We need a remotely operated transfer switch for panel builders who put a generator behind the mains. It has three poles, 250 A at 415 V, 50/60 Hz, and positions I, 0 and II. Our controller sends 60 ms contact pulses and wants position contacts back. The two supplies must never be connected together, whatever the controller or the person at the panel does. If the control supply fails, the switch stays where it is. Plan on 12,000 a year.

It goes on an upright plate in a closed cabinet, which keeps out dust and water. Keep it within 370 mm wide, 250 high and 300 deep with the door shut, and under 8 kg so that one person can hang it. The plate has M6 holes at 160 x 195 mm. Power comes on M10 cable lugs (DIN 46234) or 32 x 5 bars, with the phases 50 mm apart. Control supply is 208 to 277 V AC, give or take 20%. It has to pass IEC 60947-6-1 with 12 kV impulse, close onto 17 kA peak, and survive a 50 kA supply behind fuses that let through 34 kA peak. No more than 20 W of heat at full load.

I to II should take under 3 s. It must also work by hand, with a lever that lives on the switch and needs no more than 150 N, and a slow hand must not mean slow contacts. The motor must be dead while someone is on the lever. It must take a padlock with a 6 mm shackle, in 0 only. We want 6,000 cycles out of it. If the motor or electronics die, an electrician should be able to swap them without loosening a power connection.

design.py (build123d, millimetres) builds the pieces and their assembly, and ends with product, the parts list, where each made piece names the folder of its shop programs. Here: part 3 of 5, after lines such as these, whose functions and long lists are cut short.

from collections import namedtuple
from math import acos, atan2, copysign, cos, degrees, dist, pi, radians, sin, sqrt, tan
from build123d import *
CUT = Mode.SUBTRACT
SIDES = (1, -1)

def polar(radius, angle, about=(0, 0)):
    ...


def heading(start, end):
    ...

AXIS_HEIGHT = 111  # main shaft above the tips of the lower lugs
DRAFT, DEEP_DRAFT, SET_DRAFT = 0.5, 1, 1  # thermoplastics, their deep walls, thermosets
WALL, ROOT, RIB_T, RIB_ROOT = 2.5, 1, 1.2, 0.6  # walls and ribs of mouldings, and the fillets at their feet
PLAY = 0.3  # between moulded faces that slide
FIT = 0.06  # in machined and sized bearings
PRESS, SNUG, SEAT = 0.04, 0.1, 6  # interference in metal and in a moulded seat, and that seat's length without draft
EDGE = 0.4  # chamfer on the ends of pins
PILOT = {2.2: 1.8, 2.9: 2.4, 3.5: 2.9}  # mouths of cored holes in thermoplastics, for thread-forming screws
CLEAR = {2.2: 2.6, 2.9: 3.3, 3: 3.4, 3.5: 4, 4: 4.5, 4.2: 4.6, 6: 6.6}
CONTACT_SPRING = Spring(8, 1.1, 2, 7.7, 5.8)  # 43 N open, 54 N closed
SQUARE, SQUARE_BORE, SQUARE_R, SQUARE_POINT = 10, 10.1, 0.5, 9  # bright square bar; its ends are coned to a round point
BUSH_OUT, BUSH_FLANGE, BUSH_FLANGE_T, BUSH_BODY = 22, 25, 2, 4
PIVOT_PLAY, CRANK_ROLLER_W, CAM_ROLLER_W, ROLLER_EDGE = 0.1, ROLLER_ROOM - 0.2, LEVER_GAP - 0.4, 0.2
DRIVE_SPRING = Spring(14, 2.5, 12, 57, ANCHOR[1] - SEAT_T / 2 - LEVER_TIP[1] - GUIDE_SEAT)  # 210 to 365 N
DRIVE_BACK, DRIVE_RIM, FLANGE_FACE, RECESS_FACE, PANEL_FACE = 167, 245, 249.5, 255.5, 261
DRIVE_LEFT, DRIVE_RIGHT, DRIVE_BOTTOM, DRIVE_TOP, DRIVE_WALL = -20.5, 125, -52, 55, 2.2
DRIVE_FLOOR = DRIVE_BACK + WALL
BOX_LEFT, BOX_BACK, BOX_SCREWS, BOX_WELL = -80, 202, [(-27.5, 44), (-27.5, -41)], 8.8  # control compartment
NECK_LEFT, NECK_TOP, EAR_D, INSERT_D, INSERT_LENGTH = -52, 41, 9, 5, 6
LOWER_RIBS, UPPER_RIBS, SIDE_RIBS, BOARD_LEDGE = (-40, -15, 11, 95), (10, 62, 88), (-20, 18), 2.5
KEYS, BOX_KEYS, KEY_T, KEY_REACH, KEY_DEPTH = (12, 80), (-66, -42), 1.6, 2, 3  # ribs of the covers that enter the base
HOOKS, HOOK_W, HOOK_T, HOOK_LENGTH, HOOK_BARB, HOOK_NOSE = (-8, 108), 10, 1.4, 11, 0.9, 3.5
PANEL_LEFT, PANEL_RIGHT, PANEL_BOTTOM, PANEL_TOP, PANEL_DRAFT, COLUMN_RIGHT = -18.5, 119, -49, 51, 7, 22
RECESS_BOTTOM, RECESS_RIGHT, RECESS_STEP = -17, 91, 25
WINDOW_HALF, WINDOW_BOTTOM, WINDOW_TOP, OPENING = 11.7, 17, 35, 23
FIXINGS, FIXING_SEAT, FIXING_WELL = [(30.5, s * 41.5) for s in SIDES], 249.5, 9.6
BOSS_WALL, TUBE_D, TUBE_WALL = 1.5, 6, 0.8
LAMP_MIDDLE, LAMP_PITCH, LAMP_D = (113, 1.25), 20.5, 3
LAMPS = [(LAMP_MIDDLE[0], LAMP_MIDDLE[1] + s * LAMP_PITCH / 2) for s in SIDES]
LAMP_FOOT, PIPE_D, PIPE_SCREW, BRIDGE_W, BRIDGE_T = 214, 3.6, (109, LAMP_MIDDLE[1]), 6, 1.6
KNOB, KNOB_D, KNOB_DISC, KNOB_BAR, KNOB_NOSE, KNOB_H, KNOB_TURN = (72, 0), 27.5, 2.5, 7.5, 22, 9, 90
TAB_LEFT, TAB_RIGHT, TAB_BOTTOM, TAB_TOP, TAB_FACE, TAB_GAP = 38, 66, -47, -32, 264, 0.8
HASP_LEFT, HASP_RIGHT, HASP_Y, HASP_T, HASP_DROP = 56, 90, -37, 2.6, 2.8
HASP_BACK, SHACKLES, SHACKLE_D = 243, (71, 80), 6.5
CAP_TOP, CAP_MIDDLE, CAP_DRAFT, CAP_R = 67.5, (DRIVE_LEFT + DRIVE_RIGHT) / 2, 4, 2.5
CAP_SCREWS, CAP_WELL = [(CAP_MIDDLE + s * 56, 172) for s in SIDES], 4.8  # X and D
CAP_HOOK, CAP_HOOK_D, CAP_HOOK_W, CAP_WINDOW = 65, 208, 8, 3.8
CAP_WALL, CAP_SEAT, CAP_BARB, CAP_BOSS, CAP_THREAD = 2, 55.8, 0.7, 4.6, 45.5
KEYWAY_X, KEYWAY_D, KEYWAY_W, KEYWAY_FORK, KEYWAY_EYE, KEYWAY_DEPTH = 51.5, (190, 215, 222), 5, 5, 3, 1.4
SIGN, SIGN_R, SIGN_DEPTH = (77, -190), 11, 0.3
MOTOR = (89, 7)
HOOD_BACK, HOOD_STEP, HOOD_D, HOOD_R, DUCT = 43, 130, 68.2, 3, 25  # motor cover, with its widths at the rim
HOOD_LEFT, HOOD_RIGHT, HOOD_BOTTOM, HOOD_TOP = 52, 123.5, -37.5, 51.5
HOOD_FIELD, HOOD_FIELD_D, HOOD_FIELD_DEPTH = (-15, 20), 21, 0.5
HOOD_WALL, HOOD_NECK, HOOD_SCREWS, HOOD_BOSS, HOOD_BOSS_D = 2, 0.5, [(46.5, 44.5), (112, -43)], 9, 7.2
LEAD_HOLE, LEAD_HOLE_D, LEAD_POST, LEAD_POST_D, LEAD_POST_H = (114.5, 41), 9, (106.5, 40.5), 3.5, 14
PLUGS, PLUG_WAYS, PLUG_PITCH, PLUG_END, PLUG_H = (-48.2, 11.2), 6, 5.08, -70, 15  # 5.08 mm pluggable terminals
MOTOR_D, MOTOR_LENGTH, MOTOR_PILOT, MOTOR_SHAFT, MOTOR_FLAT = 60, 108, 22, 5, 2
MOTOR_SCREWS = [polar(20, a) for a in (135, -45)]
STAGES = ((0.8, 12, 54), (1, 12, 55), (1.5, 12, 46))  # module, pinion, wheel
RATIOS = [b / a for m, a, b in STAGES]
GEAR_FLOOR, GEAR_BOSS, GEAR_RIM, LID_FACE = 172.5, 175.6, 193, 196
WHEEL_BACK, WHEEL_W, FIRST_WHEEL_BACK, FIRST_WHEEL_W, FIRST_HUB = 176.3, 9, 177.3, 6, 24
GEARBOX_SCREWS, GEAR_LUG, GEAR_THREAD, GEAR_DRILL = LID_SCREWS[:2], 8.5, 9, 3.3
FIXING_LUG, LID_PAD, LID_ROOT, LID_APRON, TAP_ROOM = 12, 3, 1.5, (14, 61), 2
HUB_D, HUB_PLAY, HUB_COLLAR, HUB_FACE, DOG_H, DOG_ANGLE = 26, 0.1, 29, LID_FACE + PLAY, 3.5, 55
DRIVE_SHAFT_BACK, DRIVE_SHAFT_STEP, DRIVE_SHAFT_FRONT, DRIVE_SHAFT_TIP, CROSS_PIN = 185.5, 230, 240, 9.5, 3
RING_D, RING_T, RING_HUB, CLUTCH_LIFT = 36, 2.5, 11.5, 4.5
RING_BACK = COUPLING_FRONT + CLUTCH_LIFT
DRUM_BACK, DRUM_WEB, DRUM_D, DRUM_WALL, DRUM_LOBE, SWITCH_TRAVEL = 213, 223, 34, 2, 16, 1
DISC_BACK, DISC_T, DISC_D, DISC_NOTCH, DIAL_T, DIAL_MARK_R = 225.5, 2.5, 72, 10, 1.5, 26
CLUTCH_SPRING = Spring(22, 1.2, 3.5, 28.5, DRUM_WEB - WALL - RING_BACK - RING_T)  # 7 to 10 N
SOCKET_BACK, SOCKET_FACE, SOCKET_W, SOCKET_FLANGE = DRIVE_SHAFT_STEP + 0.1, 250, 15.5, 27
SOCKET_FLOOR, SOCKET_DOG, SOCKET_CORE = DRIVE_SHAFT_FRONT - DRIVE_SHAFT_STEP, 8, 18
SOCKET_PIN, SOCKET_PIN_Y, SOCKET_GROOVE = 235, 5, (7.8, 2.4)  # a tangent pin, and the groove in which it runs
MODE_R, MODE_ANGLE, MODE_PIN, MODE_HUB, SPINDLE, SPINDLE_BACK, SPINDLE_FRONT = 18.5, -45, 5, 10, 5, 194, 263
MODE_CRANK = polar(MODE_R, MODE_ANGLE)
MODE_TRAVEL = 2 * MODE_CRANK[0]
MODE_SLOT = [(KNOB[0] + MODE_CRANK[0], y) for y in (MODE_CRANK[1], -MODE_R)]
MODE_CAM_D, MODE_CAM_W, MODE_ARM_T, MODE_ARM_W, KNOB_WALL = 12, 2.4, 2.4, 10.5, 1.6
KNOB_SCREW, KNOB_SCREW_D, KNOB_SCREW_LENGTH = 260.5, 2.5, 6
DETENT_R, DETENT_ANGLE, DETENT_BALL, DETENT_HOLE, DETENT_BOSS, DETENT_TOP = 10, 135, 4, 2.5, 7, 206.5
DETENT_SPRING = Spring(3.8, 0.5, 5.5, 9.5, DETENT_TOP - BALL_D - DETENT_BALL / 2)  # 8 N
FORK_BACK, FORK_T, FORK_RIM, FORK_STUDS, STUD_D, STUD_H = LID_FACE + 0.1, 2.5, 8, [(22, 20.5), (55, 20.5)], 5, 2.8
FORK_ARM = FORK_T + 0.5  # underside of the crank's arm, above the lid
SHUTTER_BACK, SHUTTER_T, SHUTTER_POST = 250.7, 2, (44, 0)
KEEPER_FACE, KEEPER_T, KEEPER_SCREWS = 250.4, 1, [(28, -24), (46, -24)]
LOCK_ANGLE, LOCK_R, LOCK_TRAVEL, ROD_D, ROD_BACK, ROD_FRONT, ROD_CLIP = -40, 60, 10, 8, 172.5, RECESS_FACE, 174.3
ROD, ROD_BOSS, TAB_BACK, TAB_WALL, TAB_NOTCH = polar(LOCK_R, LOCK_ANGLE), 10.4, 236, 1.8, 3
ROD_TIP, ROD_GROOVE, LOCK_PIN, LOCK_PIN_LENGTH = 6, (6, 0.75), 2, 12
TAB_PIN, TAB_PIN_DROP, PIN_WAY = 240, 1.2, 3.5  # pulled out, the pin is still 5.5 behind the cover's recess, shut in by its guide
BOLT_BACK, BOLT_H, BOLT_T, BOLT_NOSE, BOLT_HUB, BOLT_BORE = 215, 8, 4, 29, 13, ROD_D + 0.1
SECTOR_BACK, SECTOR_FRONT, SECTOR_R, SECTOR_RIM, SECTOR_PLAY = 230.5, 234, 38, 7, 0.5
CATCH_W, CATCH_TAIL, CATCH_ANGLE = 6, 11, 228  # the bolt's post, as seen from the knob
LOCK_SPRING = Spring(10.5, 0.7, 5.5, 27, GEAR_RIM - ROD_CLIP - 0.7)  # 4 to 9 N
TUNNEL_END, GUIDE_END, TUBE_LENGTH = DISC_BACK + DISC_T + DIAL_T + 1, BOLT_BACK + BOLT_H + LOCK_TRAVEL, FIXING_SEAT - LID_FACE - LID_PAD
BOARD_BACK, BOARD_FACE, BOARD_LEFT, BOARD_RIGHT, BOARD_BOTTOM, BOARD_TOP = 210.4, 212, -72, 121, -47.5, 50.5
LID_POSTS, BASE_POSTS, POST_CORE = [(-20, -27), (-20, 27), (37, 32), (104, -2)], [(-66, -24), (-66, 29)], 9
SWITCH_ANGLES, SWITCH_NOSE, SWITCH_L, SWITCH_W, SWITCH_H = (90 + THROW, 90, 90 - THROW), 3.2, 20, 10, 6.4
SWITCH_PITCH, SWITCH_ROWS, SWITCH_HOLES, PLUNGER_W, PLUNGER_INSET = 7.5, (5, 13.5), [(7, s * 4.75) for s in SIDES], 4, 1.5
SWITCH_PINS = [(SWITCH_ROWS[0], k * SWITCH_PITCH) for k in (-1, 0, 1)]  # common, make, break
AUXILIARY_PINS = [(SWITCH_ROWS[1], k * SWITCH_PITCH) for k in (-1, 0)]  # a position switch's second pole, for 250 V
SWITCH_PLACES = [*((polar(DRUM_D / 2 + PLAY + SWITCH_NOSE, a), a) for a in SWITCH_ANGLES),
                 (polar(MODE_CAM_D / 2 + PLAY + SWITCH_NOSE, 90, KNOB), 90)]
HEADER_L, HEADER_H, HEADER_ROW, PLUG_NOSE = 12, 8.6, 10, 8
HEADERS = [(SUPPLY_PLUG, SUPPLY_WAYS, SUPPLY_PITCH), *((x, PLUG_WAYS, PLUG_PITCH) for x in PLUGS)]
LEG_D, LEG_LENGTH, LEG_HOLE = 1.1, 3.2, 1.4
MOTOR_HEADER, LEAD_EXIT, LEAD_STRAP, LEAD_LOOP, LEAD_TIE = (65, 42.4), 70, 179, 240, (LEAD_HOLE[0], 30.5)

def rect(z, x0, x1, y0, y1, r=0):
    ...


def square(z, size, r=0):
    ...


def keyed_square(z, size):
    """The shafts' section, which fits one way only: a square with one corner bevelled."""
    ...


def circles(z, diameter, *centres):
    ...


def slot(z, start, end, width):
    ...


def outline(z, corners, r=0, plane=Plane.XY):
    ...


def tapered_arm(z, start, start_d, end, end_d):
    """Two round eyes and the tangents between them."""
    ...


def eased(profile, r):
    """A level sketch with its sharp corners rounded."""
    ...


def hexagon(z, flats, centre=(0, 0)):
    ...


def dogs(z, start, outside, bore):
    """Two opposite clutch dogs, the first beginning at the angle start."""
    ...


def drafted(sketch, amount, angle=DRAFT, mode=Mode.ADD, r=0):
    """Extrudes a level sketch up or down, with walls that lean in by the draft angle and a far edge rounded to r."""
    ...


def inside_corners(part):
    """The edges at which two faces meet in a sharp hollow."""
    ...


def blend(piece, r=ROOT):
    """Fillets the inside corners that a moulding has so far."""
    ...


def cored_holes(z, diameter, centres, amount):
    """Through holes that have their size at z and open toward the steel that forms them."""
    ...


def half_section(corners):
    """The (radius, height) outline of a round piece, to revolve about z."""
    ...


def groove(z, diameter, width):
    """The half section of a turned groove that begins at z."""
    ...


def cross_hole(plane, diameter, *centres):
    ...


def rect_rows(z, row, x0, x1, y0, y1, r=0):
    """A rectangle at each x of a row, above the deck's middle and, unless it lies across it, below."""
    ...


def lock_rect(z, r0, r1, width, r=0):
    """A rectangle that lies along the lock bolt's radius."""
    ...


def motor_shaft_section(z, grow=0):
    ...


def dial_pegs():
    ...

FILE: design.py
def hub_outline(play=0):
    """The section of the socket's neck and of its hub: a core with two dogs."""
    section = eased(circles(0, SOCKET_CORE) + dogs(0, -DOG_ANGLE / 2, SOCKET_FLANGE, SQUARE), RIB_ROOT)
    return offset(section, play / 2, mode=Mode.PRIVATE) if play else section


def make_socket_hub():
    """Carries lock disc and dial; its dogs stand out in front of them, between the socket's."""
    length = DRIVE_SHAFT_STEP - DRUM_WEB
    with BuildPart() as hub:
        extrude(hub_outline(), length + DOG_H)
        extrude(circles(length, SOCKET_CORE + 2 * RIB_ROOT + 0.2), DOG_H, mode=CUT)
        extrude(keyed_square(0, SQUARE_BORE), length, mode=CUT)
    return hub.part


def make_lock_disc():
    """Its notch takes the bolt within 4.8 degrees of 0, twice the backlash between it and the spring cam."""
    with BuildPart() as disc:
        extrude(eased(circles(0, DISC_D) - lock_rect(0, BOLT_NOSE - 1, DISC_D, DISC_NOTCH), DISC_T / 2), DISC_T)
        extrude(hub_outline(2 * PIVOT_PLAY), DISC_T, mode=CUT)
        extrude(circles(0, 3, *dial_pegs()), DISC_T, mode=CUT)
    return disc.part


def make_dial():
    """Position flag: a bar, a ring or two bars stand in the window."""
    with BuildPart() as dial:
        extrude(circles(0, DISC_D), DIAL_T)
        extrude(circles(0, 2.9, *dial_pegs()), -2)
        extrude(lock_rect(0, BOLT_NOSE - 1, DISC_D, DISC_NOTCH + 2 * PLAY), DIAL_T, mode=CUT)
        extrude(hub_outline(2 * PLAY), DIAL_T, mode=CUT)
        with BuildSketch(Plane.XY.offset(DIAL_T)):
            with Locations((0, DIAL_MARK_R)):
                Circle(5)
                Circle(3.2, mode=CUT)
            with Locations((DIAL_MARK_R, 0), (-DIAL_MARK_R, 2), (-DIAL_MARK_R, -2)):
                Rectangle(10, 1.8)
        extrude(amount=-0.4, mode=CUT)
    return dial.part


def socket_blank(bore):
    length = SOCKET_FACE - SOCKET_BACK
    with BuildPart() as blank:
        extrude(Rot(0, 0, 90) * hub_outline(), SOCKET_DOG)
        extrude(circles(SOCKET_DOG, SOCKET_FLANGE), 2 * (SOCKET_FLOOR - SOCKET_DOG))
        extrude(square(SOCKET_FLOOR, SOCKET_W, 1.5), length - SOCKET_FLOOR)
        extrude(square(SOCKET_FLOOR, SQUARE_BORE, SQUARE_R), length, mode=CUT)
        chamfer(blank.faces().sort_by(Axis.Z)[-1].inner_wires()[0].edges(), EDGE)
        extrude(circles(0, bore), SOCKET_FLOOR, mode=CUT)
    return blank.part


def make_socket():
    """Its two dogs push the shaft over dead centre. The springs then throw the contacts, and the hand can't hold them back.

    Its long bore takes the lever's side load; a pin that runs in the shaft's groove only keeps it on.
    """
    with BuildPart() as socket:
        add(socket_blank(DRIVE_SHAFT_TIP))
        extrude(cross_hole(Plane.YZ, LOCK_PIN, (SOCKET_PIN_Y, SOCKET_PIN - SOCKET_BACK)), SOCKET_CORE / 2, both=True, mode=CUT)
    return socket.part


# ---------------------------------------------------------------- mode selector and padlock
def make_fork():
    """Slides on the lid's two studs, under the fork crank's arm. Its ramps lift the dog ring."""
    throat, prong, lift = HUB_D / 2 + 0.5, RING_D / 2 + 0.5, RING_BACK - FORK_BACK
    tip, crest, foot, head = -5, 1.5, 16.5, MODE_SLOT[0][0]
    bottom, left, right = -MODE_R - FORK_RIM, head - FORK_RIM, head + FORK_RIM
    corners = [(tip - 1, -prong), (28, -prong), (32, -15), (left, -15), (left, bottom), (right, bottom), (right, -7), (56, -7), (56, 14.5),
               (head + 2, 14.5), (head + 2, 26.5), (15, 26.5), (15, prong), (tip - 1, prong)]
    slots = [slot(0, (x + 0.1, y), (x + MODE_TRAVEL - 0.1, y), STUD_D + PLAY) for x, y in FORK_STUDS]
    slope = [(foot, FORK_T), (foot + 5, FORK_T), (foot + 5, lift), (crest, lift)]
    with BuildPart() as fork:
        extrude(eased(outline(0, corners) - slots - slot(0, (-20, 0), (MODE_TRAVEL, 0), 2 * throat), ROOT), FORK_T)
        drafted(rect_rows(FORK_T, [0], tip, foot + 1, throat, throat + 3), lift - FORK_T, 1)
        extrude(outline(0, slope, plane=Plane.XZ), prong, both=True, mode=CUT)
        extrude(slot(0, *MODE_SLOT, MODE_PIN + 0.2), FORK_T, mode=CUT)
    return fork.part


def make_fork_crank():
    """Turns in the gear lid, whose face is z = 0, and holds the detent's ball and spring."""
    length, stub, detent = DRUM_BACK - LID_FACE, GEAR_RIM + 0.2 - LID_FACE, polar(DETENT_R, DETENT_ANGLE)
    top, rim = FORK_ARM + MODE_ARM_T, 2 * ROOT
    arm = slot(FORK_ARM, (0, 0), MODE_CRANK, MODE_ARM_W) + tapered_arm(FORK_ARM, (0, 0), MODE_HUB + 2 * rim, detent, DETENT_BOSS + rim)
    with BuildPart() as crank:
        extrude(eased(arm, rim), MODE_ARM_T)
        extrude(circles(FORK_ARM, MODE_HUB + 1), 0.1 - FORK_ARM)
        extrude(circles(FORK_ARM, MODE_PIN, MODE_CRANK) + circles(FORK_ARM, DETENT_BOSS, detent), PLAY - FORK_ARM)
        blend(crank, EDGE)
        drafted(circles(top, MODE_HUB), length - top)
        drafted(circles(top, DETENT_BOSS, detent), DETENT_TOP + KNOB_WALL - LID_FACE - top, 1, r=ROOT)
        blend(crank, RIB_ROOT)
        extrude(circles(FORK_ARM, MODE_HUB - PLAY), stub - FORK_ARM)
        drafted(circles(0, DETENT_BALL + 0.2, detent), DETENT_TOP - LID_FACE, mode=CUT)
        extrude(square(stub, SPINDLE - SNUG), length - stub, mode=CUT)
        drafted(square(top, SPINDLE + 0.2, PLAY), length, -DRAFT, CUT)
        drafted(circles(top, 2, MODE_CRANK), -3.5, 1, CUT, RIB_ROOT)
    return crank.part


def spindle_bore(z, play):
    """Two flats drive the square spindle, and the arcs between them centre it."""
    return circles(z, SPINDLE * sqrt(2) + max(play, 0) + FIT) & rect(z, -SPINDLE, SPINDLE, -(SPINDLE + play) / 2, (SPINDLE + play) / 2)


def make_mode_cam():
    """The rib along its hub closes the mode switch in automatic.

    Off manual its sector lies over the lock bolt's post. With the tab pulled, that post stands square before the sector's edge.
    """
    length, nose = SECTOR_FRONT - DRUM_BACK, (MODE_CAM_W - MODE_CAM_D) / 2 - PLAY - SWITCH_TRAVEL - 0.1
    edge, heel = CATCH_W / 2 + SECTOR_PLAY, -CATCH_W / 2
    sector, window = (circles(length, 2 * (SECTOR_R - rim)) & rect(length, heel + rim, SECTOR_R, edge + rim, 2 * SECTOR_R) for rim in (0, SECTOR_RIM))
    with BuildPart() as cam:
        extrude(Rot(0, 0, CATCH_ANGLE) * eased(sector + circles(length, MODE_CAM_D + SECTOR_RIM), 0.8), SECTOR_BACK - SECTOR_FRONT)
        extrude(Rot(0, 0, CATCH_ANGLE) * eased(window, 2), SECTOR_BACK - SECTOR_FRONT, mode=CUT)
        extrude(eased(circles(0, MODE_CAM_D) + slot(0, (0, 0), (nose, 0), MODE_CAM_W), 0.3), length)
        extrude(square(0, SPINDLE + PIVOT_PLAY), length, mode=CUT)
    return cam.part


def make_shutter_crank():
    length = KEEPER_FACE - SECTOR_FRONT
    with BuildPart() as crank:
        extrude(eased(slot(length, (0, 0), MODE_CRANK, MODE_ARM_W) + circles(length, MODE_R), 2), -MODE_ARM_T)
        extrude(circles(length, MODE_PIN, MODE_CRANK), SHUTTER_T + PLAY)
        drafted(circles(0, MODE_HUB), length - MODE_ARM_T, -DRAFT)
        blend(crank, EDGE)
        extrude(spindle_bore(0, -SNUG), length, mode=CUT)
        drafted(spindle_bore(length - SEAT, 0.1), SEAT - length, -DRAFT, CUT)
        drafted(circles(length - MODE_ARM_T, 2, MODE_CRANK), 3.5, 1, CUT, RIB_ROOT)
    return crank.part


def make_mode_spindle():
    with BuildPart() as spindle:
        extrude(square(0, SPINDLE), SPINDLE_FRONT - SPINDLE_BACK)
        # M2.5
        extrude(cross_hole(Plane.XZ, KNOB_SCREW_D, (0, KNOB_SCREW - SPINDLE_BACK)), SPINDLE, both=True, mode=CUT)
    return spindle.part


def make_shutter():
    """Covers the socket in automatic; a lever left in the socket blocks it, and with it the knob."""
    half, head, end = OPENING / 2 + 1.5, MODE_SLOT[0][0], KNOB[0] + MODE_TRAVEL
    corners = [(half, half), (half, -half), (head - 6.5, -half), (head - 6.5, -24.5), (head + 6.5, -24.5), (head + 6.5, -half),
               (end + 7.5, -half), (end + 7.5, half)]
    with BuildPart() as shutter:
        extrude(outline(0, corners, 2), SHUTTER_T)
        extrude(slot(0, SHUTTER_POST, (end, 0), MODE_HUB + 0.1), SHUTTER_T, mode=CUT)
        extrude(slot(0, *MODE_SLOT, MODE_PIN + 0.2), SHUTTER_T, mode=CUT)
    return shutter.part


def make_shutter_keeper():
    with BuildPart() as keeper:
        extrude(rect(0, 23, 51, -29, 10, 2), KEEPER_T)
        extrude(circles(0, CLEAR[2.9], *KEEPER_SCREWS), KEEPER_T, mode=CUT)
    return keeper.part


def knob_screw_hole():
    """Under the bar; the tail of a set screw in the spindle stands in it."""
    return cross_hole(Plane.XZ, KNOB_SCREW_D + 0.2, (0, KNOB_SCREW - RECESS_FACE - 0.2))


def make_knob():
    """Its underside is z = 0; the bar points to manual along -x."""
    under, tail, half = RECESS_FACE + 0.2, KNOB_D / 2 + PLAY, KNOB_BAR / 2 + 0.2
    roof, hub = SPINDLE_FRONT - under, MODE_HUB / 2 + PLAY
    with BuildPart() as knob:
        drafted(rect(0, -KNOB_NOSE, tail, -half, half, 1), KNOB_H, 1, r=0.5)
        drafted(circles(0, KNOB_D), KNOB_DISC, 3)
        fillet(inside_corners(knob.part).filter_by(Axis.X), RIB_ROOT)
        drafted(circles(0, MODE_HUB - 0.2), KEEPER_FACE - under)
        extrude(spindle_bore(roof, -SNUG), -SEAT, mode=CUT)
        drafted(spindle_bore(roof - SEAT, 0.1), -2 * SEAT, -DRAFT, CUT)
        for x0, x1 in ((KNOB_WALL - KNOB_NOSE, -hub), (hub, tail - KNOB_WALL)):
            drafted(rect(0, x0, x1, KNOB_WALL - half, half - KNOB_WALL, RIB_ROOT), roof, 1, CUT, EDGE)
        extrude(knob_screw_hole(), KNOB_BAR, mode=CUT)
    return knob.part


def shackle_holes():
    return cross_hole(Plane.XZ.offset(ROD[1] - HASP_Y), SHACKLE_D, *[(x - ROD[0], 0) for x in SHACKLES])


def tab_pin_hole():
    return cross_hole(Plane.XZ, LOCK_PIN, (0, TAB_PIN - RECESS_FACE))


def make_padlock_tab():
    """Built about the lock rod, on the floor of its recess. Pulled out, its hasp shows two shackle holes; its pin stays inside."""
    left, right, hasp_left, hasp_right = (x - ROD[0] for x in (TAB_LEFT, TAB_RIGHT, HASP_LEFT, HASP_RIGHT))
    bottom, top, hasp_y = (y - ROD[1] for y in (TAB_BOTTOM, TAB_TOP, HASP_Y))
    face, back, end, roof = (d - RECESS_FACE for d in (TAB_FACE, HASP_BACK, TAB_BACK, TAB_FACE - WALL))
    hasp, blade = (rect(0, x, hasp_right, hasp_y - HASP_T / 2, hasp_y + HASP_T / 2, ROOT) for x in (hasp_left, right - TAB_WALL))
    room, boss = rect(0, left + TAB_WALL, right - TAB_WALL, bottom + TAB_WALL, top - TAB_WALL), Rot(0, 0, 90) * circles(0, ROD_BOSS)
    room -= [boss, rect(0, -ROD_D / 2, ROD_D / 2, 0, top), hasp]
    with BuildPart() as tab:
        drafted(rect(0, left, right, bottom, top, 1), face, 1, r=0.5)
        drafted(blade, face)
        drafted(eased(room, RIB_ROOT), roof, mode=CUT, r=EDGE)
        extrude(rect(0, left - 1, left + TAB_WALL + RIB_ROOT, bottom - 1, top + 1), TAB_NOTCH, mode=CUT)  # for a fingertip
        drafted(boss, end)
        drafted(hasp, back)
        with BuildSketch(Plane.XZ.offset(-hasp_y)):
            with BuildLine():
                Polyline((right, face), (hasp_right, face), (hasp_right, face - HASP_DROP))
                TangentArc((right, face), (hasp_right, face - HASP_DROP), tangent=(1, -0.01))
            make_face()
        extrude(amount=HASP_T, both=True, mode=CUT)
        extrude(shackle_holes(), HASP_T, both=True, mode=CUT)
        cored_holes(roof, ROD_TIP + 0.1, [(0, 0)], end - face)
        extrude(tab_pin_hole(), -bottom, both=True, mode=CUT)
    return tab.part


def make_lock_rod():
    with BuildPart() as rod:
        extrude(circles(0, ROD_D), TAB_BACK - PLAY - ROD_BACK)
        extrude(circles(0, ROD_TIP), ROD_FRONT - ROD_BACK)
        rims = rod.edges().filter_by(GeomType.CIRCLE).sort_by(Axis.Z)
        chamfer([rims[0], rims[-1]], EDGE)
        for plane, d in ((Plane.YZ, BOLT_BACK + BOLT_H / 2), (Plane.XZ, TAB_PIN)):
            extrude(cross_hole(plane, LOCK_PIN, (0, d - ROD_BACK)), ROD_D, both=True, mode=CUT)
        revolve(groove(ROD_CLIP - ROD_BACK, *ROD_GROOVE), Axis.Z, mode=CUT)
    return rod.part


def make_lock_bolt():
    """Built about the lock rod. Its blade enters the lock disc, and the post on its tail stops the mode cam."""
    post = Pos(polar(SECTOR_R - CATCH_W / 2, CATCH_ANGLE, (KNOB[0] - ROD[0], KNOB[1] - ROD[1]))) * Rot(0, 0, CATCH_ANGLE)
    tail = post * rect(0, -CATCH_W / 2, CATCH_TAIL, -CATCH_W / 2, CATCH_W / 2)
    with BuildPart() as bolt:
        extrude(eased(circles(0, BOLT_HUB) + tail + lock_rect(0, BOLT_NOSE - LOCK_R, 0, BOLT_T), 0.8), BOLT_H)
        extrude(post * square(BOLT_H, CATCH_W, 0.8), SECTOR_BACK - SECTOR_PLAY - BOLT_BACK - BOLT_H)
        extrude(circles(0, BOLT_BORE), BOLT_H, mode=CUT)
        extrude(cross_hole(Plane.YZ, LOCK_PIN, (0, BOLT_H / 2)), BOLT_HUB / 2, both=True, mode=CUT)
    return bolt.part


# ---------------------------------------------------------------- drive housing
def drive_top(d):
    """Height of the base's drafted top face at the depth d."""
    return DRIVE_TOP - (DRIVE_RIM - d) * tan(radians(DEEP_DRAFT))


def drive_side(side):
    """Height of the rim's top (1) or bottom (-1)."""
    return DRIVE_TOP if side > 0 else DRIVE_BOTTOM


def drive_block(wall=0, floor=0):
    """The base's outside or, less wall and floor, the room in it: deep for the gearbox, shallow for the control compartment."""
    rim, right, bottom, top = DRIVE_RIM - DRIVE_BACK, DRIVE_RIGHT - wall, DRIVE_BOTTOM + wall, DRIVE_TOP - wall
    neck, shoulder, side = NECK_LEFT + wall, NECK_TOP - wall, DRIVE_LEFT - 1 + wall
    deep = outline(rim, [(neck, bottom), (right, bottom), (right, top), (side, top), (side, shoulder), (neck, shoulder)])
    with BuildPart() as block:
        drafted(deep, floor - rim, DEEP_DRAFT)
        drafted(rect(rim, BOX_LEFT + wall, right, bottom, top), BOX_BACK + wall - DRIVE_RIM, DEEP_DRAFT)
        fillet(block.edges() - block.edges().group_by(Axis.Z)[-1], ROOT)
    return block.part


def hook_windows(side):
    """The holes in the base's top or bottom for the front cover's hooks."""
    ledge, half, wall = DRIVE_RIM - HOOK_LENGTH - DRIVE_BACK, HOOK_W / 2 + RIB_ROOT, drive_side(side)
    with BuildPart() as windows:
        for x in HOOKS:
            extrude(rect(ledge, x - half, x + half, wall - side * 2 * WALL, 2 * wall), -HOOK_NOSE - PLAY)
        fillet(windows.edges().filter_by(Axis.Y), RIB_ROOT)
    return windows.part


def plug_windows():
    halves = [(x, ways * pitch / 2 + 0.4) for x, ways, pitch in HEADERS]
    with BuildPart() as windows:
        for x, half in halves:
            extrude(rect(BOARD_FACE - 0.4 - DRIVE_BACK, x - half, x + half, 2 * DRIVE_BOTTOM, BOARD_BOTTOM), PLUG_H + 0.8)
        fillet(windows.edges().filter_by(Axis.Y), ROOT)
    return windows.part


def pin_way():
    """The hole in the base's bottom through which the tab's pin is driven."""
    with BuildPart() as way:
        extrude(cross_hole(Plane.XZ.offset(-BOARD_BOTTOM), PIN_WAY, (ROD[0], TAB_PIN - DRIVE_BACK)), -DRIVE_BOTTOM)
    return way.part


def cap_catches():
    """The holes in the base's top for the cap's screws and hooks."""
    with BuildPart() as catches:
        extrude(cross_hole(Plane.XZ.offset(1 - CAP_THREAD), PILOT[2.2] - 0.1, *[(x, d - DRIVE_BACK) for x, d in CAP_SCREWS]), -DRIVE_TOP)
        for s in SIDES:
            inner, outer = (CAP_MIDDLE + s * (CAP_HOOK - x) for x in (HOOK_T + CAP_BARB + 0.5, 0))
            extrude(rect(CAP_HOOK_D - DRIVE_BACK, inner, outer, DRIVE_TOP - 2 * WALL, 2 * DRIVE_TOP), CAP_HOOK_W / 2 + RIB_ROOT, both=True)
            fillet(catches.edges(Select.LAST).filter_by(Axis.Y), RIB_ROOT)
    return catches.part


def make_drive_base():
    """Its back is z = 0."""
    board, tray, half = BOARD_BACK - DRIVE_BACK, BOX_BACK + DRIVE_WALL - DRIVE_BACK, RIB_T / 2
    right, bottom, top = DRIVE_RIGHT - DRIVE_WALL, DRIVE_BOTTOM + DRIVE_WALL, DRIVE_TOP - DRIVE_WALL
    ribs = [rect(board, x - half, x + half, bottom, BOARD_BOTTOM + BOARD_LEDGE) for x in LOWER_RIBS]
    ribs += [rect(board, x - half, x + half, BOARD_TOP - BOARD_LEDGE, top) for x in UPPER_RIBS]
    ribs += [rect(board, BOARD_RIGHT - RIB_T, right, y - half, y + half) for y in SIDE_RIBS]
    with BuildPart() as base:
        add(drive_block())
        add(drive_block(DRIVE_WALL, WALL), mode=CUT)
        # the ribs of the walls end as ledges under the board
        for rib in ribs:
            drafted(rib, WALL / 2 - board, -DRAFT)
        # posts for the board and the motor's leads, bosses for the motor cover and the cap
        drafted(circles(WALL, LEAD_POST_D, LEAD_POST), LEAD_POST_H, r=EDGE)
        drafted(circles(board, PILOT[2.9] + 2 * BOSS_WALL, *BASE_POSTS), tray - board, -1)
        drafted(circles(WALL, HOOD_BOSS_D, *HOOD_SCREWS), HOOD_BOSS, 1)
        for x, d in CAP_SCREWS:
            drafted(rect(WALL / 2, x - CAP_BOSS / 2, x + CAP_BOSS / 2, CAP_THREAD, top), d + (CAP_BOSS - WALL) / 2 - DRIVE_BACK, 1)
        blend(base, RIB_ROOT)
        cored_holes(board, PILOT[2.9] - 0.1, BASE_POSTS, BOX_BACK - BOARD_BACK)
        drafted(circles(0, PILOT[3.5], *HOOD_SCREWS), WALL + HOOD_BOSS, mode=CUT)
        add([plug_windows(), pin_way(), cap_catches(), *map(hook_windows, SIDES)], mode=CUT)
        for diameter, centres in ((BUSH_OUT + 1, [(0, 0)]), (MOTOR_D + 1, [MOTOR]), (LEAD_HOLE_D, [LEAD_HOLE]),
                                  (FIXING_LUG + PLAY, FIXINGS), (CLEAR[4], GEARBOX_SCREWS)):
            extrude(circles(0, diameter, *centres), WALL + ROOT, mode=CUT)
        extrude(slot(0, MOTOR, LEAD_HOLE, 6), WALL, mode=CUT)
    return base.part


def cover_recesses(z, grow=0):
    """The sunk fields of the knob and the padlock tab."""
    left, right, bottom, step = COLUMN_RIGHT - grow, RECESS_RIGHT + grow, RECESS_BOTTOM - grow, RECESS_STEP - grow
    with BuildSketch(Plane.XY.offset(z), mode=Mode.PRIVATE) as fields:
        Polygon((left, bottom), (right, bottom), (right, step), (DRIVE_RIGHT, step), (DRIVE_RIGHT, DRIVE_TOP), (left, DRIVE_TOP), align=None)
        fillet(fields.vertices().sort_by_distance((right, bottom))[0], -bottom)
        add(rect(0, left, TAB_RIGHT + TAB_GAP + grow, DRIVE_BOTTOM - WALL, TAB_TOP + TAB_GAP + grow))
    return fields.sketch


def rod_guide(z, wall=0):
    """Guides the padlock tab's boss sideways and shuts in its pin; the hasp's slot guides it up and down."""
    return slot(z, ROD, (ROD[0], ROD[1] - 2 * TAB_PIN_DROP), ROD_BOSS + PLAY + 2 * wall)


def cover_openings():
    """Window, socket opening, screw wells, and the ways of lock rod, hasp, knob and lamps."""
    recess, panel, seat, tunnel, guide = (d - DRIVE_RIM for d in (RECESS_FACE, PANEL_FACE, FIXING_SEAT, TUNNEL_END, GUIDE_END))
    hasp = HASP_T / 2 + PLAY
    with BuildPart() as openings:
        drafted(rect(panel, -WINDOW_HALF, WINDOW_HALF, WINDOW_BOTTOM, WINDOW_TOP, 0.8), tunnel - panel)
        drafted(circles(panel, OPENING), recess - WALL - panel, 1)
        drafted(circles(recess, FIXING_WELL, *FIXINGS), seat - recess, 1)
        drafted(circles(seat - WALL, TUBE_D + PLAY, *FIXINGS), WALL, -DRAFT)
        drafted(rod_guide(recess), guide - recess)
        drafted(rect(0, HASP_LEFT - EDGE, HASP_RIGHT + EDGE, HASP_Y - hasp, HASP_Y + hasp, ROOT), panel, -DRAFT)
        extrude(circles(recess, MODE_HUB, KNOB), -WALL)
        drafted(circles(panel, LAMP_D, *LAMPS), -WALL, -DRAFT)
    return openings.part

def cover_keys(xs, end, way):
    """Ribs under a cover's flange that enter the base: at xs along top and bottom, and on the end that faces along x by way."""
    half, root = KEY_T / 2, FLANGE_FACE - DRIVE_RIM - WALL / 2
    for back, amount, angle in ((0, -KEY_DEPTH, 1), (ROOT, root, -1)):
        for s in SIDES:
            y = drive_side(s) - s * WALL
            for x in xs:
                drafted(rect(0, x - half, x + half, y + s * back, y - s * KEY_REACH), amount, angle)
        x = end - way * WALL
        for y in SIDE_RIBS:
            drafted(rect(0, x + way * back, x - way * KEY_REACH, y - half, y + half), amount, angle)


def hook_notches(side, inset=DRIVE_WALL):
    """The room outside the hooks' arms, between their barbs and the flange; a screwdriver put in here frees them."""
    wall, top = drive_side(side), FLANGE_FACE - DRIVE_RIM - WALL
    with BuildPart() as notches:
        for x in HOOKS:
            extrude(rect(top, x - HOOK_W / 2, x + HOOK_W / 2, wall - side * inset, 2 * wall), -HOOK_LENGTH - top)
        fillet(notches.edges().filter_by(Axis.X).group_by(Axis.Z)[-1], RIB_ROOT)
    return notches.part


def make_front_cover():
    """Its rim, on the base, is z = 0. Four hooks hold it until the drive's two fixing screws are in."""
    flange, recess, panel, keeper, seat = (d - DRIVE_RIM for d in (FLANGE_FACE, RECESS_FACE, PANEL_FACE, KEEPER_FACE, FIXING_SEAT))
    tunnel, guide = (d - DRIVE_RIM for d in (TUNNEL_END, GUIDE_END))
    under, roof, inset, lean = recess - WALL, panel - WALL, DRIVE_WALL - flange * tan(radians(PANEL_DRAFT)), 0.7
    hollow = rect(0, PANEL_LEFT + inset, PANEL_RIGHT - inset, PANEL_BOTTOM + inset, PANEL_TOP - inset, 3)
    with BuildPart() as cover:
        drafted(rect(0, DRIVE_LEFT, DRIVE_RIGHT, DRIVE_BOTTOM, DRIVE_TOP, ROOT), flange, 1)
        drafted(rect(flange, PANEL_LEFT, PANEL_RIGHT, PANEL_BOTTOM, PANEL_TOP, 3), panel - flange, PANEL_DRAFT)
        blend(cover, RIB_ROOT)
        drafted(eased(cover_recesses(panel), ROOT), recess - panel, 3, CUT, RIB_ROOT)
        # hollow back
        drafted(rect(0, DRIVE_LEFT + WALL, DRIVE_RIGHT - WALL, DRIVE_BOTTOM + WALL, DRIVE_TOP - WALL, ROOT), flange - WALL, 3, CUT, RIB_ROOT)
        drafted(hollow, under, PANEL_DRAFT, CUT, RIB_ROOT)
        drafted(eased(hollow - cover_recesses(0, lean), 3), roof, PANEL_DRAFT, CUT, RIB_ROOT)
        # window tunnel, socket collar, the shutter's post and the bosses for keeper and light pipe
        frame = rect(roof, -WINDOW_HALF - BOSS_WALL, WINDOW_HALF + BOSS_WALL, WINDOW_BOTTOM - BOSS_WALL, WINDOW_TOP + BOSS_WALL, 2)
        drafted(frame, tunnel - roof)
        drafted(circles(roof, OPENING + 2 * BOSS_WALL), under - roof, 1)
        extrude(circles(under, MODE_HUB - 0.2, SHUTTER_POST) - circles(under, MODE_HUB - 2 * BOSS_WALL, SHUTTER_POST), keeper - under)
        pilots = ((keeper, KEEPER_SCREWS), (flange, [PIPE_SCREW]))
        for foot, centres in pilots:
            drafted(circles(foot, PILOT[2.9] + 2 * BOSS_WALL, *centres), roof - foot, -DRAFT)
        blend(cover, RIB_ROOT)
        # the wells of the fixing screws and the lock rod's guide run into the wall beside them
        drafted(circles(under, FIXING_WELL + 2 * BOSS_WALL, *FIXINGS), seat - WALL - under, 1)
        drafted(rect(under, FIXINGS[0][0] - WALL, FIXINGS[0][0] + WALL, FIXINGS[0][1], PANEL_TOP - ROOT), seat - WALL - under, 1)
        drafted(rod_guide(under, BOSS_WALL), guide - under)
        cover_keys(KEYS, DRIVE_RIGHT, 1)
        for s in SIDES:
            arm = drive_side(s) - s * WALL
            barb = [(arm + s * y, -HOOK_LENGTH - z) for y, z in ((-HOOK_T, 0), (HOOK_BARB, 0), (HOOK_BARB, 0.6), (-EDGE, HOOK_NOSE), (0.1 - HOOK_T, HOOK_NOSE))]
            for x in HOOKS:
                drafted(rect(-HOOK_LENGTH, x - HOOK_W / 2, x + HOOK_W / 2, arm - s * HOOK_T, arm), HOOK_LENGTH + WALL, -DRAFT)
                extrude(outline(x, barb, plane=Plane.YZ), HOOK_W / 2, both=True)
            add(hook_notches(s), mode=CUT)
        # two ears carry the inserts for the control cover's screws
        for x, y in BOX_SCREWS:
            drafted(circles(0, EAR_D, (x, y)) + rect(0, x, DRIVE_LEFT + WALL, y - EAR_D / 2, y + EAR_D / 2), -INSERT_LENGTH, 1)
            channel = rect(-INSERT_LENGTH, x + EAR_D / 2, 0, y - EAR_D / 2 + BOSS_WALL, y + EAR_D / 2 - BOSS_WALL, ROOT)
            drafted(channel, INSERT_LENGTH - DRIVE_WALL, 1, CUT, RIB_ROOT)
        extrude(circles(0, INSERT_D, *BOX_SCREWS), -INSERT_LENGTH, mode=CUT)
        add(cover_openings(), mode=CUT)
        # the tab's pin passes a notch in the guide only while the tab is home
        notch = rect(guide, ROD[0] - PIN_WAY / 2, ROD[0] + PIN_WAY / 2, ROD[1] - LOCK_PIN_LENGTH, ROD[1] + LOCK_PIN_LENGTH)
        drafted(notch, TAB_PIN + PIN_WAY / 2 - GUIDE_END, 1, CUT, ROOT)
        for foot, centres in pilots:
            drafted(circles(foot, PILOT[2.9], *centres), roof - foot, mode=CUT)
    return cover.part


def make_control_cover():
    """Lid of the control compartment, flush with the front cover's flange. Its rim is z = 0."""
    face = FLANGE_FACE - DRIVE_RIM
    with BuildPart() as cover:
        drafted(rect(0, BOX_LEFT, DRIVE_LEFT - 0.2, DRIVE_BOTTOM, DRIVE_TOP, ROOT), face, 1)
        room = rect(0, BOX_LEFT + WALL, DRIVE_LEFT - WALL, DRIVE_BOTTOM + WALL, DRIVE_TOP - WALL) - circles(0, BOX_WELL + 2 * DRIVE_WALL, *BOX_SCREWS)
        drafted(eased(room, 0.8), face - WALL, 3, CUT, RIB_ROOT)
        cover_keys(BOX_KEYS, BOX_LEFT, -1)
        drafted(circles(face, BOX_WELL, *BOX_SCREWS), -WALL, 1, CUT, EDGE)
        cored_holes(0, CLEAR[4], BOX_SCREWS, face)
    return cover.part


def cap_seat():
    """The base's top face, as the cap sees it."""
    lean = radians(DEEP_DRAFT)
    return Plane((0, -DRIVE_BACK, drive_top(DRIVE_BACK) - CAP_TOP), x_dir=(1, 0, 0), z_dir=(0, sin(lean), cos(lean)))


def cap_plan(wall=0):
    return rect(cap_seat().origin.Z, DRIVE_LEFT + wall, DRIVE_RIGHT - wall, wall - FLANGE_FACE, -wall - DRIVE_BACK, CAP_R - wall / 4)


def cap_catch():
    """The level at which the cap's barbs catch under the base's top wall."""
    return drive_top(CAP_HOOK_D - CAP_HOOK_W / 2) - DRIVE_WALL - CAP_TOP


def cap_window(side):
    half = CAP_HOOK_W / 2 + PLAY
    return rect(cap_catch(), CAP_MIDDLE + side * CAP_HOOK, CAP_MIDDLE + side * (CAP_HOOK + CAP_WINDOW), -CAP_HOOK_D - half, half - CAP_HOOK_D)


def keyway_eyes():
    return [(KEYWAY_X + s * KEYWAY_FORK, -KEYWAY_D[2]) for s in SIDES]


def keyway(z, wall=0):
    """The forked seat for an accessory's clip."""
    end, fork = ((KEYWAY_X, -d) for d in KEYWAY_D[:2])
    return eased(slot(z, end, fork, KEYWAY_W + 2 * wall) + [slot(z, fork, eye, KEYWAY_EYE + 0.6 + 2 * wall) for eye in keyway_eyes()], RIB_ROOT)


def make_top_cap():
    """A shallow tray, built upright with its top face at z = 0. Its y is -D."""
    depth, screws, catch = -cap_seat().origin.Z, [(x, -d) for x, d in CAP_SCREWS], cap_catch()
    with BuildPart() as cap:
        drafted(cap_plan(), depth, CAP_DRAFT, r=0.8)
        drafted(cap_plan(CAP_WALL), depth - CAP_WALL, CAP_DRAFT, CUT, RIB_ROOT)
        drafted(keyway(-CAP_WALL, BOSS_WALL), -KEYWAY_DEPTH, 3)
        blend(cap, RIB_ROOT)
        drafted(circles(-CAP_WALL / 2, CAP_WELL + 2 * BOSS_WALL, *screws), -depth, 1)
        extrude(rect(-depth, CAP_MIDDLE - 6, CAP_MIDDLE + 6, -DRIVE_BACK - 1, -DRIVE_BACK), 1.5)  # pad for the gate
        split(bisect_by=cap_seat())
        for s in SIDES:
            inner, outer = (CAP_MIDDLE + s * (CAP_HOOK - x) for x in (HOOK_T, 0))
            drafted(rect(catch, inner, outer, -CAP_HOOK_D - CAP_HOOK_W / 2, CAP_HOOK_W / 2 - CAP_HOOK_D), -CAP_WALL / 2 - catch, -DRAFT)
            fillet(cap.edges(Select.NEW), RIB_ROOT)
        drafted(circles(0, CAP_WELL, *screws), CAP_SEAT - CAP_TOP, mode=CUT)
        drafted(circles(CAP_SEAT - CAP_TOP, CLEAR[2.2], *screws), -depth, -2, CUT)
        # two snap hooks, each under its moulding window
        for s in SIDES:
            barb = [(CAP_MIDDLE + s * (CAP_HOOK + x), catch - z) for x, z in ((-HOOK_T, 0), (CAP_BARB, 0), (CAP_BARB, 0.5), (-0.4, 2.8), (-1.3, 2.8))]
            extrude(outline(CAP_HOOK_D, barb, plane=Plane.XZ), CAP_HOOK_W / 2, both=True)
            drafted(cap_window(s), -catch, -DRAFT, CUT)
        drafted(keyway(0), -KEYWAY_DEPTH, 3, CUT, EDGE)
        extrude(circles(0, KEYWAY_EYE, *keyway_eyes()), -depth, mode=CUT)
        extrude(outline(0, [polar(SIGN_R, 90 + 120 * k, SIGN) for k in range(3)], 1), -SIGN_DEPTH, mode=CUT)
    return cap.part


def hood_field():
    """The sunk field for the motor's rating label."""
    side = Plane((HOOD_RIGHT - HOOD_FIELD_DEPTH, 0, 0), x_dir=(0, 1, 0), z_dir=(cos(radians(DEEP_DRAFT)), 0, -sin(radians(DEEP_DRAFT))))
    with BuildPart() as field:
        extrude(side * rect(0, *HOOD_FIELD, -HOOD_FIELD_D, HOOD_R, 2), DUCT, dir=(1, 0, 0))
    return field.part


def hood_block(wall=0):
    """A box, a barrel and the duct for the motor's leads or, less the wall, the room in them."""
    right, top = HOOD_RIGHT - wall, HOOD_TOP - wall
    barrel = circles(0, HOOD_D - 2 * wall, MOTOR) + rect(0, HOOD_RIGHT - DUCT + wall, right, HOOD_TOP - DUCT + wall, top, HOOD_R)
    with BuildPart() as block:
        drafted(eased(barrel, HOOD_NECK + wall), HOOD_BACK + wall - DRIVE_BACK, DEEP_DRAFT, r=RIB_ROOT)
        drafted(rect(0, HOOD_LEFT + wall, right, HOOD_BOTTOM + wall, top, HOOD_R), HOOD_STEP + wall - DRIVE_BACK, DEEP_DRAFT, r=RIB_ROOT if wall else 0)
        if not wall:
            blend(block, RIB_ROOT)
    return block.part


def make_motor_cover():
    """Its rim, on the base's back, is z = 0."""
    roots = (MOTOR[0], HOOD_SCREWS[0][1]), (HOOD_SCREWS[1][0], MOTOR[1])
    with BuildPart() as cover:
        add(hood_block())
        for screw, root in zip(HOOD_SCREWS, roots):
            drafted(slot(0, screw, root, EAR_D), -WALL, 1)
        fillet(inside_corners(cover.part).filter_by_position(Axis.Z, -2 * WALL, 0), ROOT)
        add([hood_block(HOOD_WALL), hood_field()], mode=CUT)
        cored_holes(0, CLEAR[3.5], HOOD_SCREWS, -WALL)
    return cover.part


def make_spacer_tube():
    return sleeve(TUBE_D, TUBE_D - 2 * TUBE_WALL, TUBE_LENGTH)


def make_light_pipe():
    """Two pipes on a bridge, whose face, screwed to the front cover, is z = 0."""
    with BuildPart() as pipe:
        extrude(eased(slot(0, *LAMPS, BRIDGE_W) + slot(0, LAMP_MIDDLE, PIPE_SCREW, BRIDGE_W - PLAY), RIB_ROOT), -BRIDGE_T)
        drafted(circles(0, LAMP_D + 0.1, *LAMPS), PANEL_FACE - FLANGE_FACE)
        drafted(circles(0, PIPE_D, *LAMPS), LAMP_FOOT - FLANGE_FACE)
        blend(pipe, EDGE)
        extrude(circles(0, CLEAR[2.9], PIPE_SCREW), -BRIDGE_T, mode=CUT)
    return pipe.part


def header_pins(ways, pitch):
    return [((k - (ways - 1) / 2) * pitch, HEADER_ROW) for k in range(ways)]


def board_outline():
    """Notched for the lock bolt and its tower, the spacer tubes and the motor's leads."""
    lock = [(26.5, BOARD_BOTTOM), (26.5, -35.5), (21.5, -33.5), (21.5, -28), (24.5, -24.5), (19.5, -20.5), (23.5, -15.5), (28.5, -19.5),
            (32, -16), (37.5, -16), (41, -21), (50, -21), (53.2, -24.2), (53.2, BOARD_BOTTOM)]
    upper = [(BOARD_RIGHT, 35), (108, 35), (108, BOARD_TOP), (36, BOARD_TOP), (36, 37), (25, 37), (25, 45), (BOARD_LEFT, 45)]
    with BuildSketch(mode=Mode.PRIVATE) as board:
        add(outline(0, [(BOARD_LEFT, BOARD_BOTTOM), *lock, (BOARD_RIGHT, BOARD_BOTTOM), *upper], 1))
        tie = [(LEAD_TIE[0] + s * 3.2, LEAD_TIE[1]) for s in SIDES]
        for diameter, centres in ((28, [(0, 0)]), (13, [KNOB]), (3.2, LID_POSTS + BASE_POSTS), (3, tie)):
            add(circles(0, diameter, *centres), mode=CUT)
    return board.sketch


def make_control_board():
    """The bare board, with the holes for its switches and headers."""
    thickness = BOARD_FACE - BOARD_BACK
    with BuildPart() as board:
        extrude(board_outline(), thickness)
        for pins, places in ((SWITCH_PINS, SWITCH_PLACES), (AUXILIARY_PINS, SWITCH_PLACES[:-1])):
            for centre, turn in places:
                extrude(Pos(centre) * Rot(0, 0, turn) * circles(0, LEG_HOLE, *pins), thickness, mode=CUT)
        for x, ways, pitch in HEADERS:
            extrude(Pos(x, BOARD_BOTTOM) * circles(0, LEG_HOLE, *header_pins(ways, pitch)), thickness, mode=CUT)
    return board.part


# ---------------------------------------------------------------- springs
def coil(sizes):
    with BuildPart() as spring:
        extrude(circles(0, sizes.outside), sizes.fitted)
        extrude(circles(0, sizes.outside - 2 * sizes.wire), sizes.fitted, mode=CUT)
    return spring.part


def make_contact_spring():
    return coil(CONTACT_SPRING)


def make_drive_spring():
    return coil(DRIVE_SPRING)


def make_clutch_spring():
    return coil(CLUTCH_SPRING)


def make_detent_spring():
    return coil(DETENT_SPRING)


def make_lock_spring():
    return coil(LOCK_SPRING)


# ---------------------------------------------------------------- bought parts
def make_motor():
    with BuildPart() as motor:
        extrude(circles(0, MOTOR_D), -MOTOR_LENGTH)
        fillet(motor.edges().sort_by(Axis.Z)[0], 3)
        extrude(circles(-MOTOR_LENGTH, 22), -5)
        extrude(circles(0, MOTOR_PILOT - FIT), 2.5)
        for z in (-10, 18 - MOTOR_LENGTH):
            revolve(groove(z, MOTOR_D - 0.8, 0.6), Axis.Z, mode=CUT)
        extrude(circles(2.5, MOTOR_SHAFT + FIT), -MOTOR_LENGTH, mode=CUT)
        extrude(circles(0, 4, *MOTOR_SCREWS), -8, mode=CUT)
    return motor.part


def make_motor_shaft():
    seat = WHEEL_BACK - DRIVE_FLOOR
    with BuildPart() as shaft:
        extrude(circles(seat, MOTOR_SHAFT), 2.6 - MOTOR_LENGTH - seat)
        extrude(motor_shaft_section(seat), FIRST_WHEEL_W + 2.5)
    return shaft.part


def microswitch(poles):
    """One subminiature switch for the board, or two ganged; the plunger leaves the face x = 0 toward -x."""
    height, half, floor = poles * SWITCH_H, PLUNGER_W / 2 + 0.1, PLUNGER_INSET - 0.1
    with BuildPart() as switch:
        extrude(rect(0, 0, SWITCH_W, -SWITCH_L / 2, SWITCH_L / 2, 0.8), height)
        extrude(rect(floor, 0, PLUNGER_W + SWITCH_TRAVEL + 0.5, -half, half), height - 2 * floor, mode=CUT)
        extrude(circles(0, 2.4, *SWITCH_HOLES), height, mode=CUT)
        extrude(circles(0, LEG_D, *SWITCH_PINS), -LEG_LENGTH)
        if poles > 1:
            # the upper pole's legs come down in a shroud
            extrude(rect(0, SWITCH_W, SWITCH_ROWS[1] + BOSS_WALL, -SWITCH_PITCH - BOSS_WALL, BOSS_WALL), height - PLUNGER_INSET)
            extrude(circles(0, LEG_D, *AUXILIARY_PINS), -LEG_LENGTH)
    return switch.part


def switch_plunger(poles):
    half, height = PLUNGER_W / 2, poles * SWITCH_H - 2 * PLUNGER_INSET
    with BuildPart() as plunger:
        extrude(circles(PLUNGER_INSET, PLUNGER_W, (half - SWITCH_NOSE, 0)), height)
        extrude(rect(PLUNGER_INSET, half - SWITCH_NOSE, PLUNGER_W, -half, half), height)
    return plunger.part


def header(ways, pitch):
    """Right-angle header, with its mouth at y = 0."""
    half = ways * pitch / 2
    with BuildPart() as body:
        extrude(rect(0, -half, half, 0, HEADER_L), HEADER_H)
        extrude(rect(1, 0.8 - half, half - 0.8, 0, PLUG_NOSE), HEADER_H - 2, mode=CUT)
        extrude(circles(0, LEG_D, *header_pins(ways, pitch)), -LEG_LENGTH)
    return body.part


def plug(ways, pitch, end):
    """Screw plug, with wire entries and clamp screws in its end."""
    half, length = ways * pitch / 2, BOARD_BOTTOM - end
    row = [(k + 0.5) * pitch - half for k in range(ways)]
    with BuildPart() as body:
        extrude(outline(0, [(0, 0), (0, PLUG_H), (-length, PLUG_H), (-length, 3), (2 - length, 0)], plane=Plane.YZ), half, both=True)
        extrude(rect(1 - PRESS, 0.8 - half, half - 0.8, 0, PLUG_NOSE), HEADER_H - 2 + 2 * PRESS)
        for x in row:
            extrude(rect(3.6, x - 1.5, x + 1.5, -length, 7 - length), 3, mode=CUT)
        extrude(cross_hole(Plane.XZ.offset(length), 3.6, *[(x, 9.3) for x in row]), -3, mode=CUT)
    return body.part


def cap_screw(d, length, head, key):
    """ISO 4762."""
    with BuildPart() as screw:
        revolve(half_section([(0, -length), (0.38 * d, -length), (d / 2, 0.12 * d - length), (d / 2, 0), (head / 2, 0),
                              (head / 2, 0.9 * d), (0.45 * head, d), (0, d)]), Axis.Z)
        extrude(hexagon(d, key), -0.55 * d, mode=CUT)
    return screw.part


def button_screw(d, length, head, height, key):
    """ISO 7380."""
    with BuildPart() as screw:
        with BuildSketch(Plane.XZ):
            with BuildLine():
                Polyline((0.21 * head, height), (0, height), (0, -length), (0.38 * d, -length), (d / 2, 0.12 * d - length),
                         (d / 2, 0), (head / 2, 0), (head / 2, 0.15 * height))
                RadiusArc((0.21 * head, height), (head / 2, 0.15 * height), 0.6 * head)
            make_face()
        revolve(axis=Axis.Z)
        extrude(hexagon(height, key), -0.7 * height, mode=CUT)
    return screw.part


def pan_screw(d, length, head, height, point):
    """Pan head with a cross recess: ISO 7045, or with a long point a tapping screw."""
    with BuildPart() as screw:
        revolve(half_section([(0, -length), (max(d / 2 - point, 0.1 * d), -length), (d / 2, point - length), (d / 2, 0),
                              (head / 2, 0), (head / 2, height), (0, height)]), Axis.Z)
        fillet(screw.edges().filter_by(GeomType.CIRCLE).sort_by(Axis.Z)[-1], 0.6 * height)
        for x, y in ((0.24 * head, 0.06 * head), (0.06 * head, 0.24 * head)):
            extrude(rect(height, -x, x, -y, y), -0.6 * height, mode=CUT)
    return screw.part


def set_screw(d, length, key):
    """ISO 4026."""
    with BuildPart() as screw:
        extrude(circles(0, d), -length)
        chamfer(screw.edges().sort_by(Axis.Z)[0], 0.12 * d)
        extrude(hexagon(0, key), -0.4 * length, mode=CUT)
    return screw.part


def tapping_screw(d, length):
    return pan_screw(d, length, 1.9 * d, 0.83 * d, 0.8 * d)


def sleeve(outside, bore, length):
    """A tube, bush, washer or insert."""
    with BuildPart() as ring:
        extrude(circles(0, outside), length)
        extrude(circles(0, bore), length, mode=CUT)
    return ring.part


def wrapped_bush(seat, bore, length):
    """It brings its own oversize to a seat of the nominal size."""
    return sleeve(seat + PRESS, bore, length)


def nut(d, flats, height):
    with BuildPart() as body:
        extrude(hexagon(0, flats), height)
        extrude(circles(0, d), height, mode=CUT)
    return body.part


def e_clip(groove_d, outside, thickness):
    with BuildPart() as clip:
        extrude(circles(0, outside), thickness)
        extrude(circles(0, groove_d), thickness, mode=CUT)
        extrude(rect(0, 0, outside, -0.4 * groove_d, 0.4 * groove_d), thickness, mode=CUT)
    return clip.part


def dowel(d, length):
    with BuildPart() as pin:
        extrude(circles(0, d), length)
        chamfer(pin.edges().filter_by(GeomType.CIRCLE), d / 10)
    return pin.part


def make_detent_ball():
    with BuildPart() as ball:
        Sphere(DETENT_BALL / 2)
    return ball.part


# ---------------------------------------------------------------- places
PANEL = Location(Plane((0, 0, AXIS_HEIGHT), x_dir=(1, 0, 0), z_dir=(0, -1, 0)))
FLIP = Rot(180, 0, 0)
UPRIGHT, HANGING = Rot(-90, 0, 0), Rot(90, 0, 0)  # a piece's z along +Y or -Y
OUT, IN, UP, DOWN, RIGHT, LEFT = [0, -1, 0], [0, 1, 0], [0, 0, 1], [0, 0, -1], [1, 0, 0], [-1, 0, 0]


def at(d, centre=(0, 0), turn=0):
    """A place at the depth d, with the piece's z out from the mounting plate."""
    return PANEL * Pos(*centre, d) * Rot(0, 0, turn)


def point(d, centre=(0, 0)):
    return [centre[0], -d, AXIS_HEIGHT + centre[1]]


def meshed(stage, wheel, wheel_turn, pinion):
    """The turn of a pinion that puts its teeth in the wheel's gaps."""
    line = heading(wheel, pinion)
    return (line + 180 - 180 / STAGES[stage][1] - (wheel_turn - line) * RATIOS[stage]) % 360


def copies(name, first, last=None):
    """Names of the copies 1 to first, or first to last."""
    return [f"{name}-{k}" for k in (range(first, last + 1) if last else range(1, first + 1))]


def put(names, way=None, travel=40):
    step = {"put": [names] if isinstance(names, str) else names}
    return step | {"from": way, "travel": travel} if way else step


def share(name, count, unit):
    """The copies of a piece in one of several like units, each of which has count of them."""
    return copies(name, unit * count + 1, (unit + 1) * count)
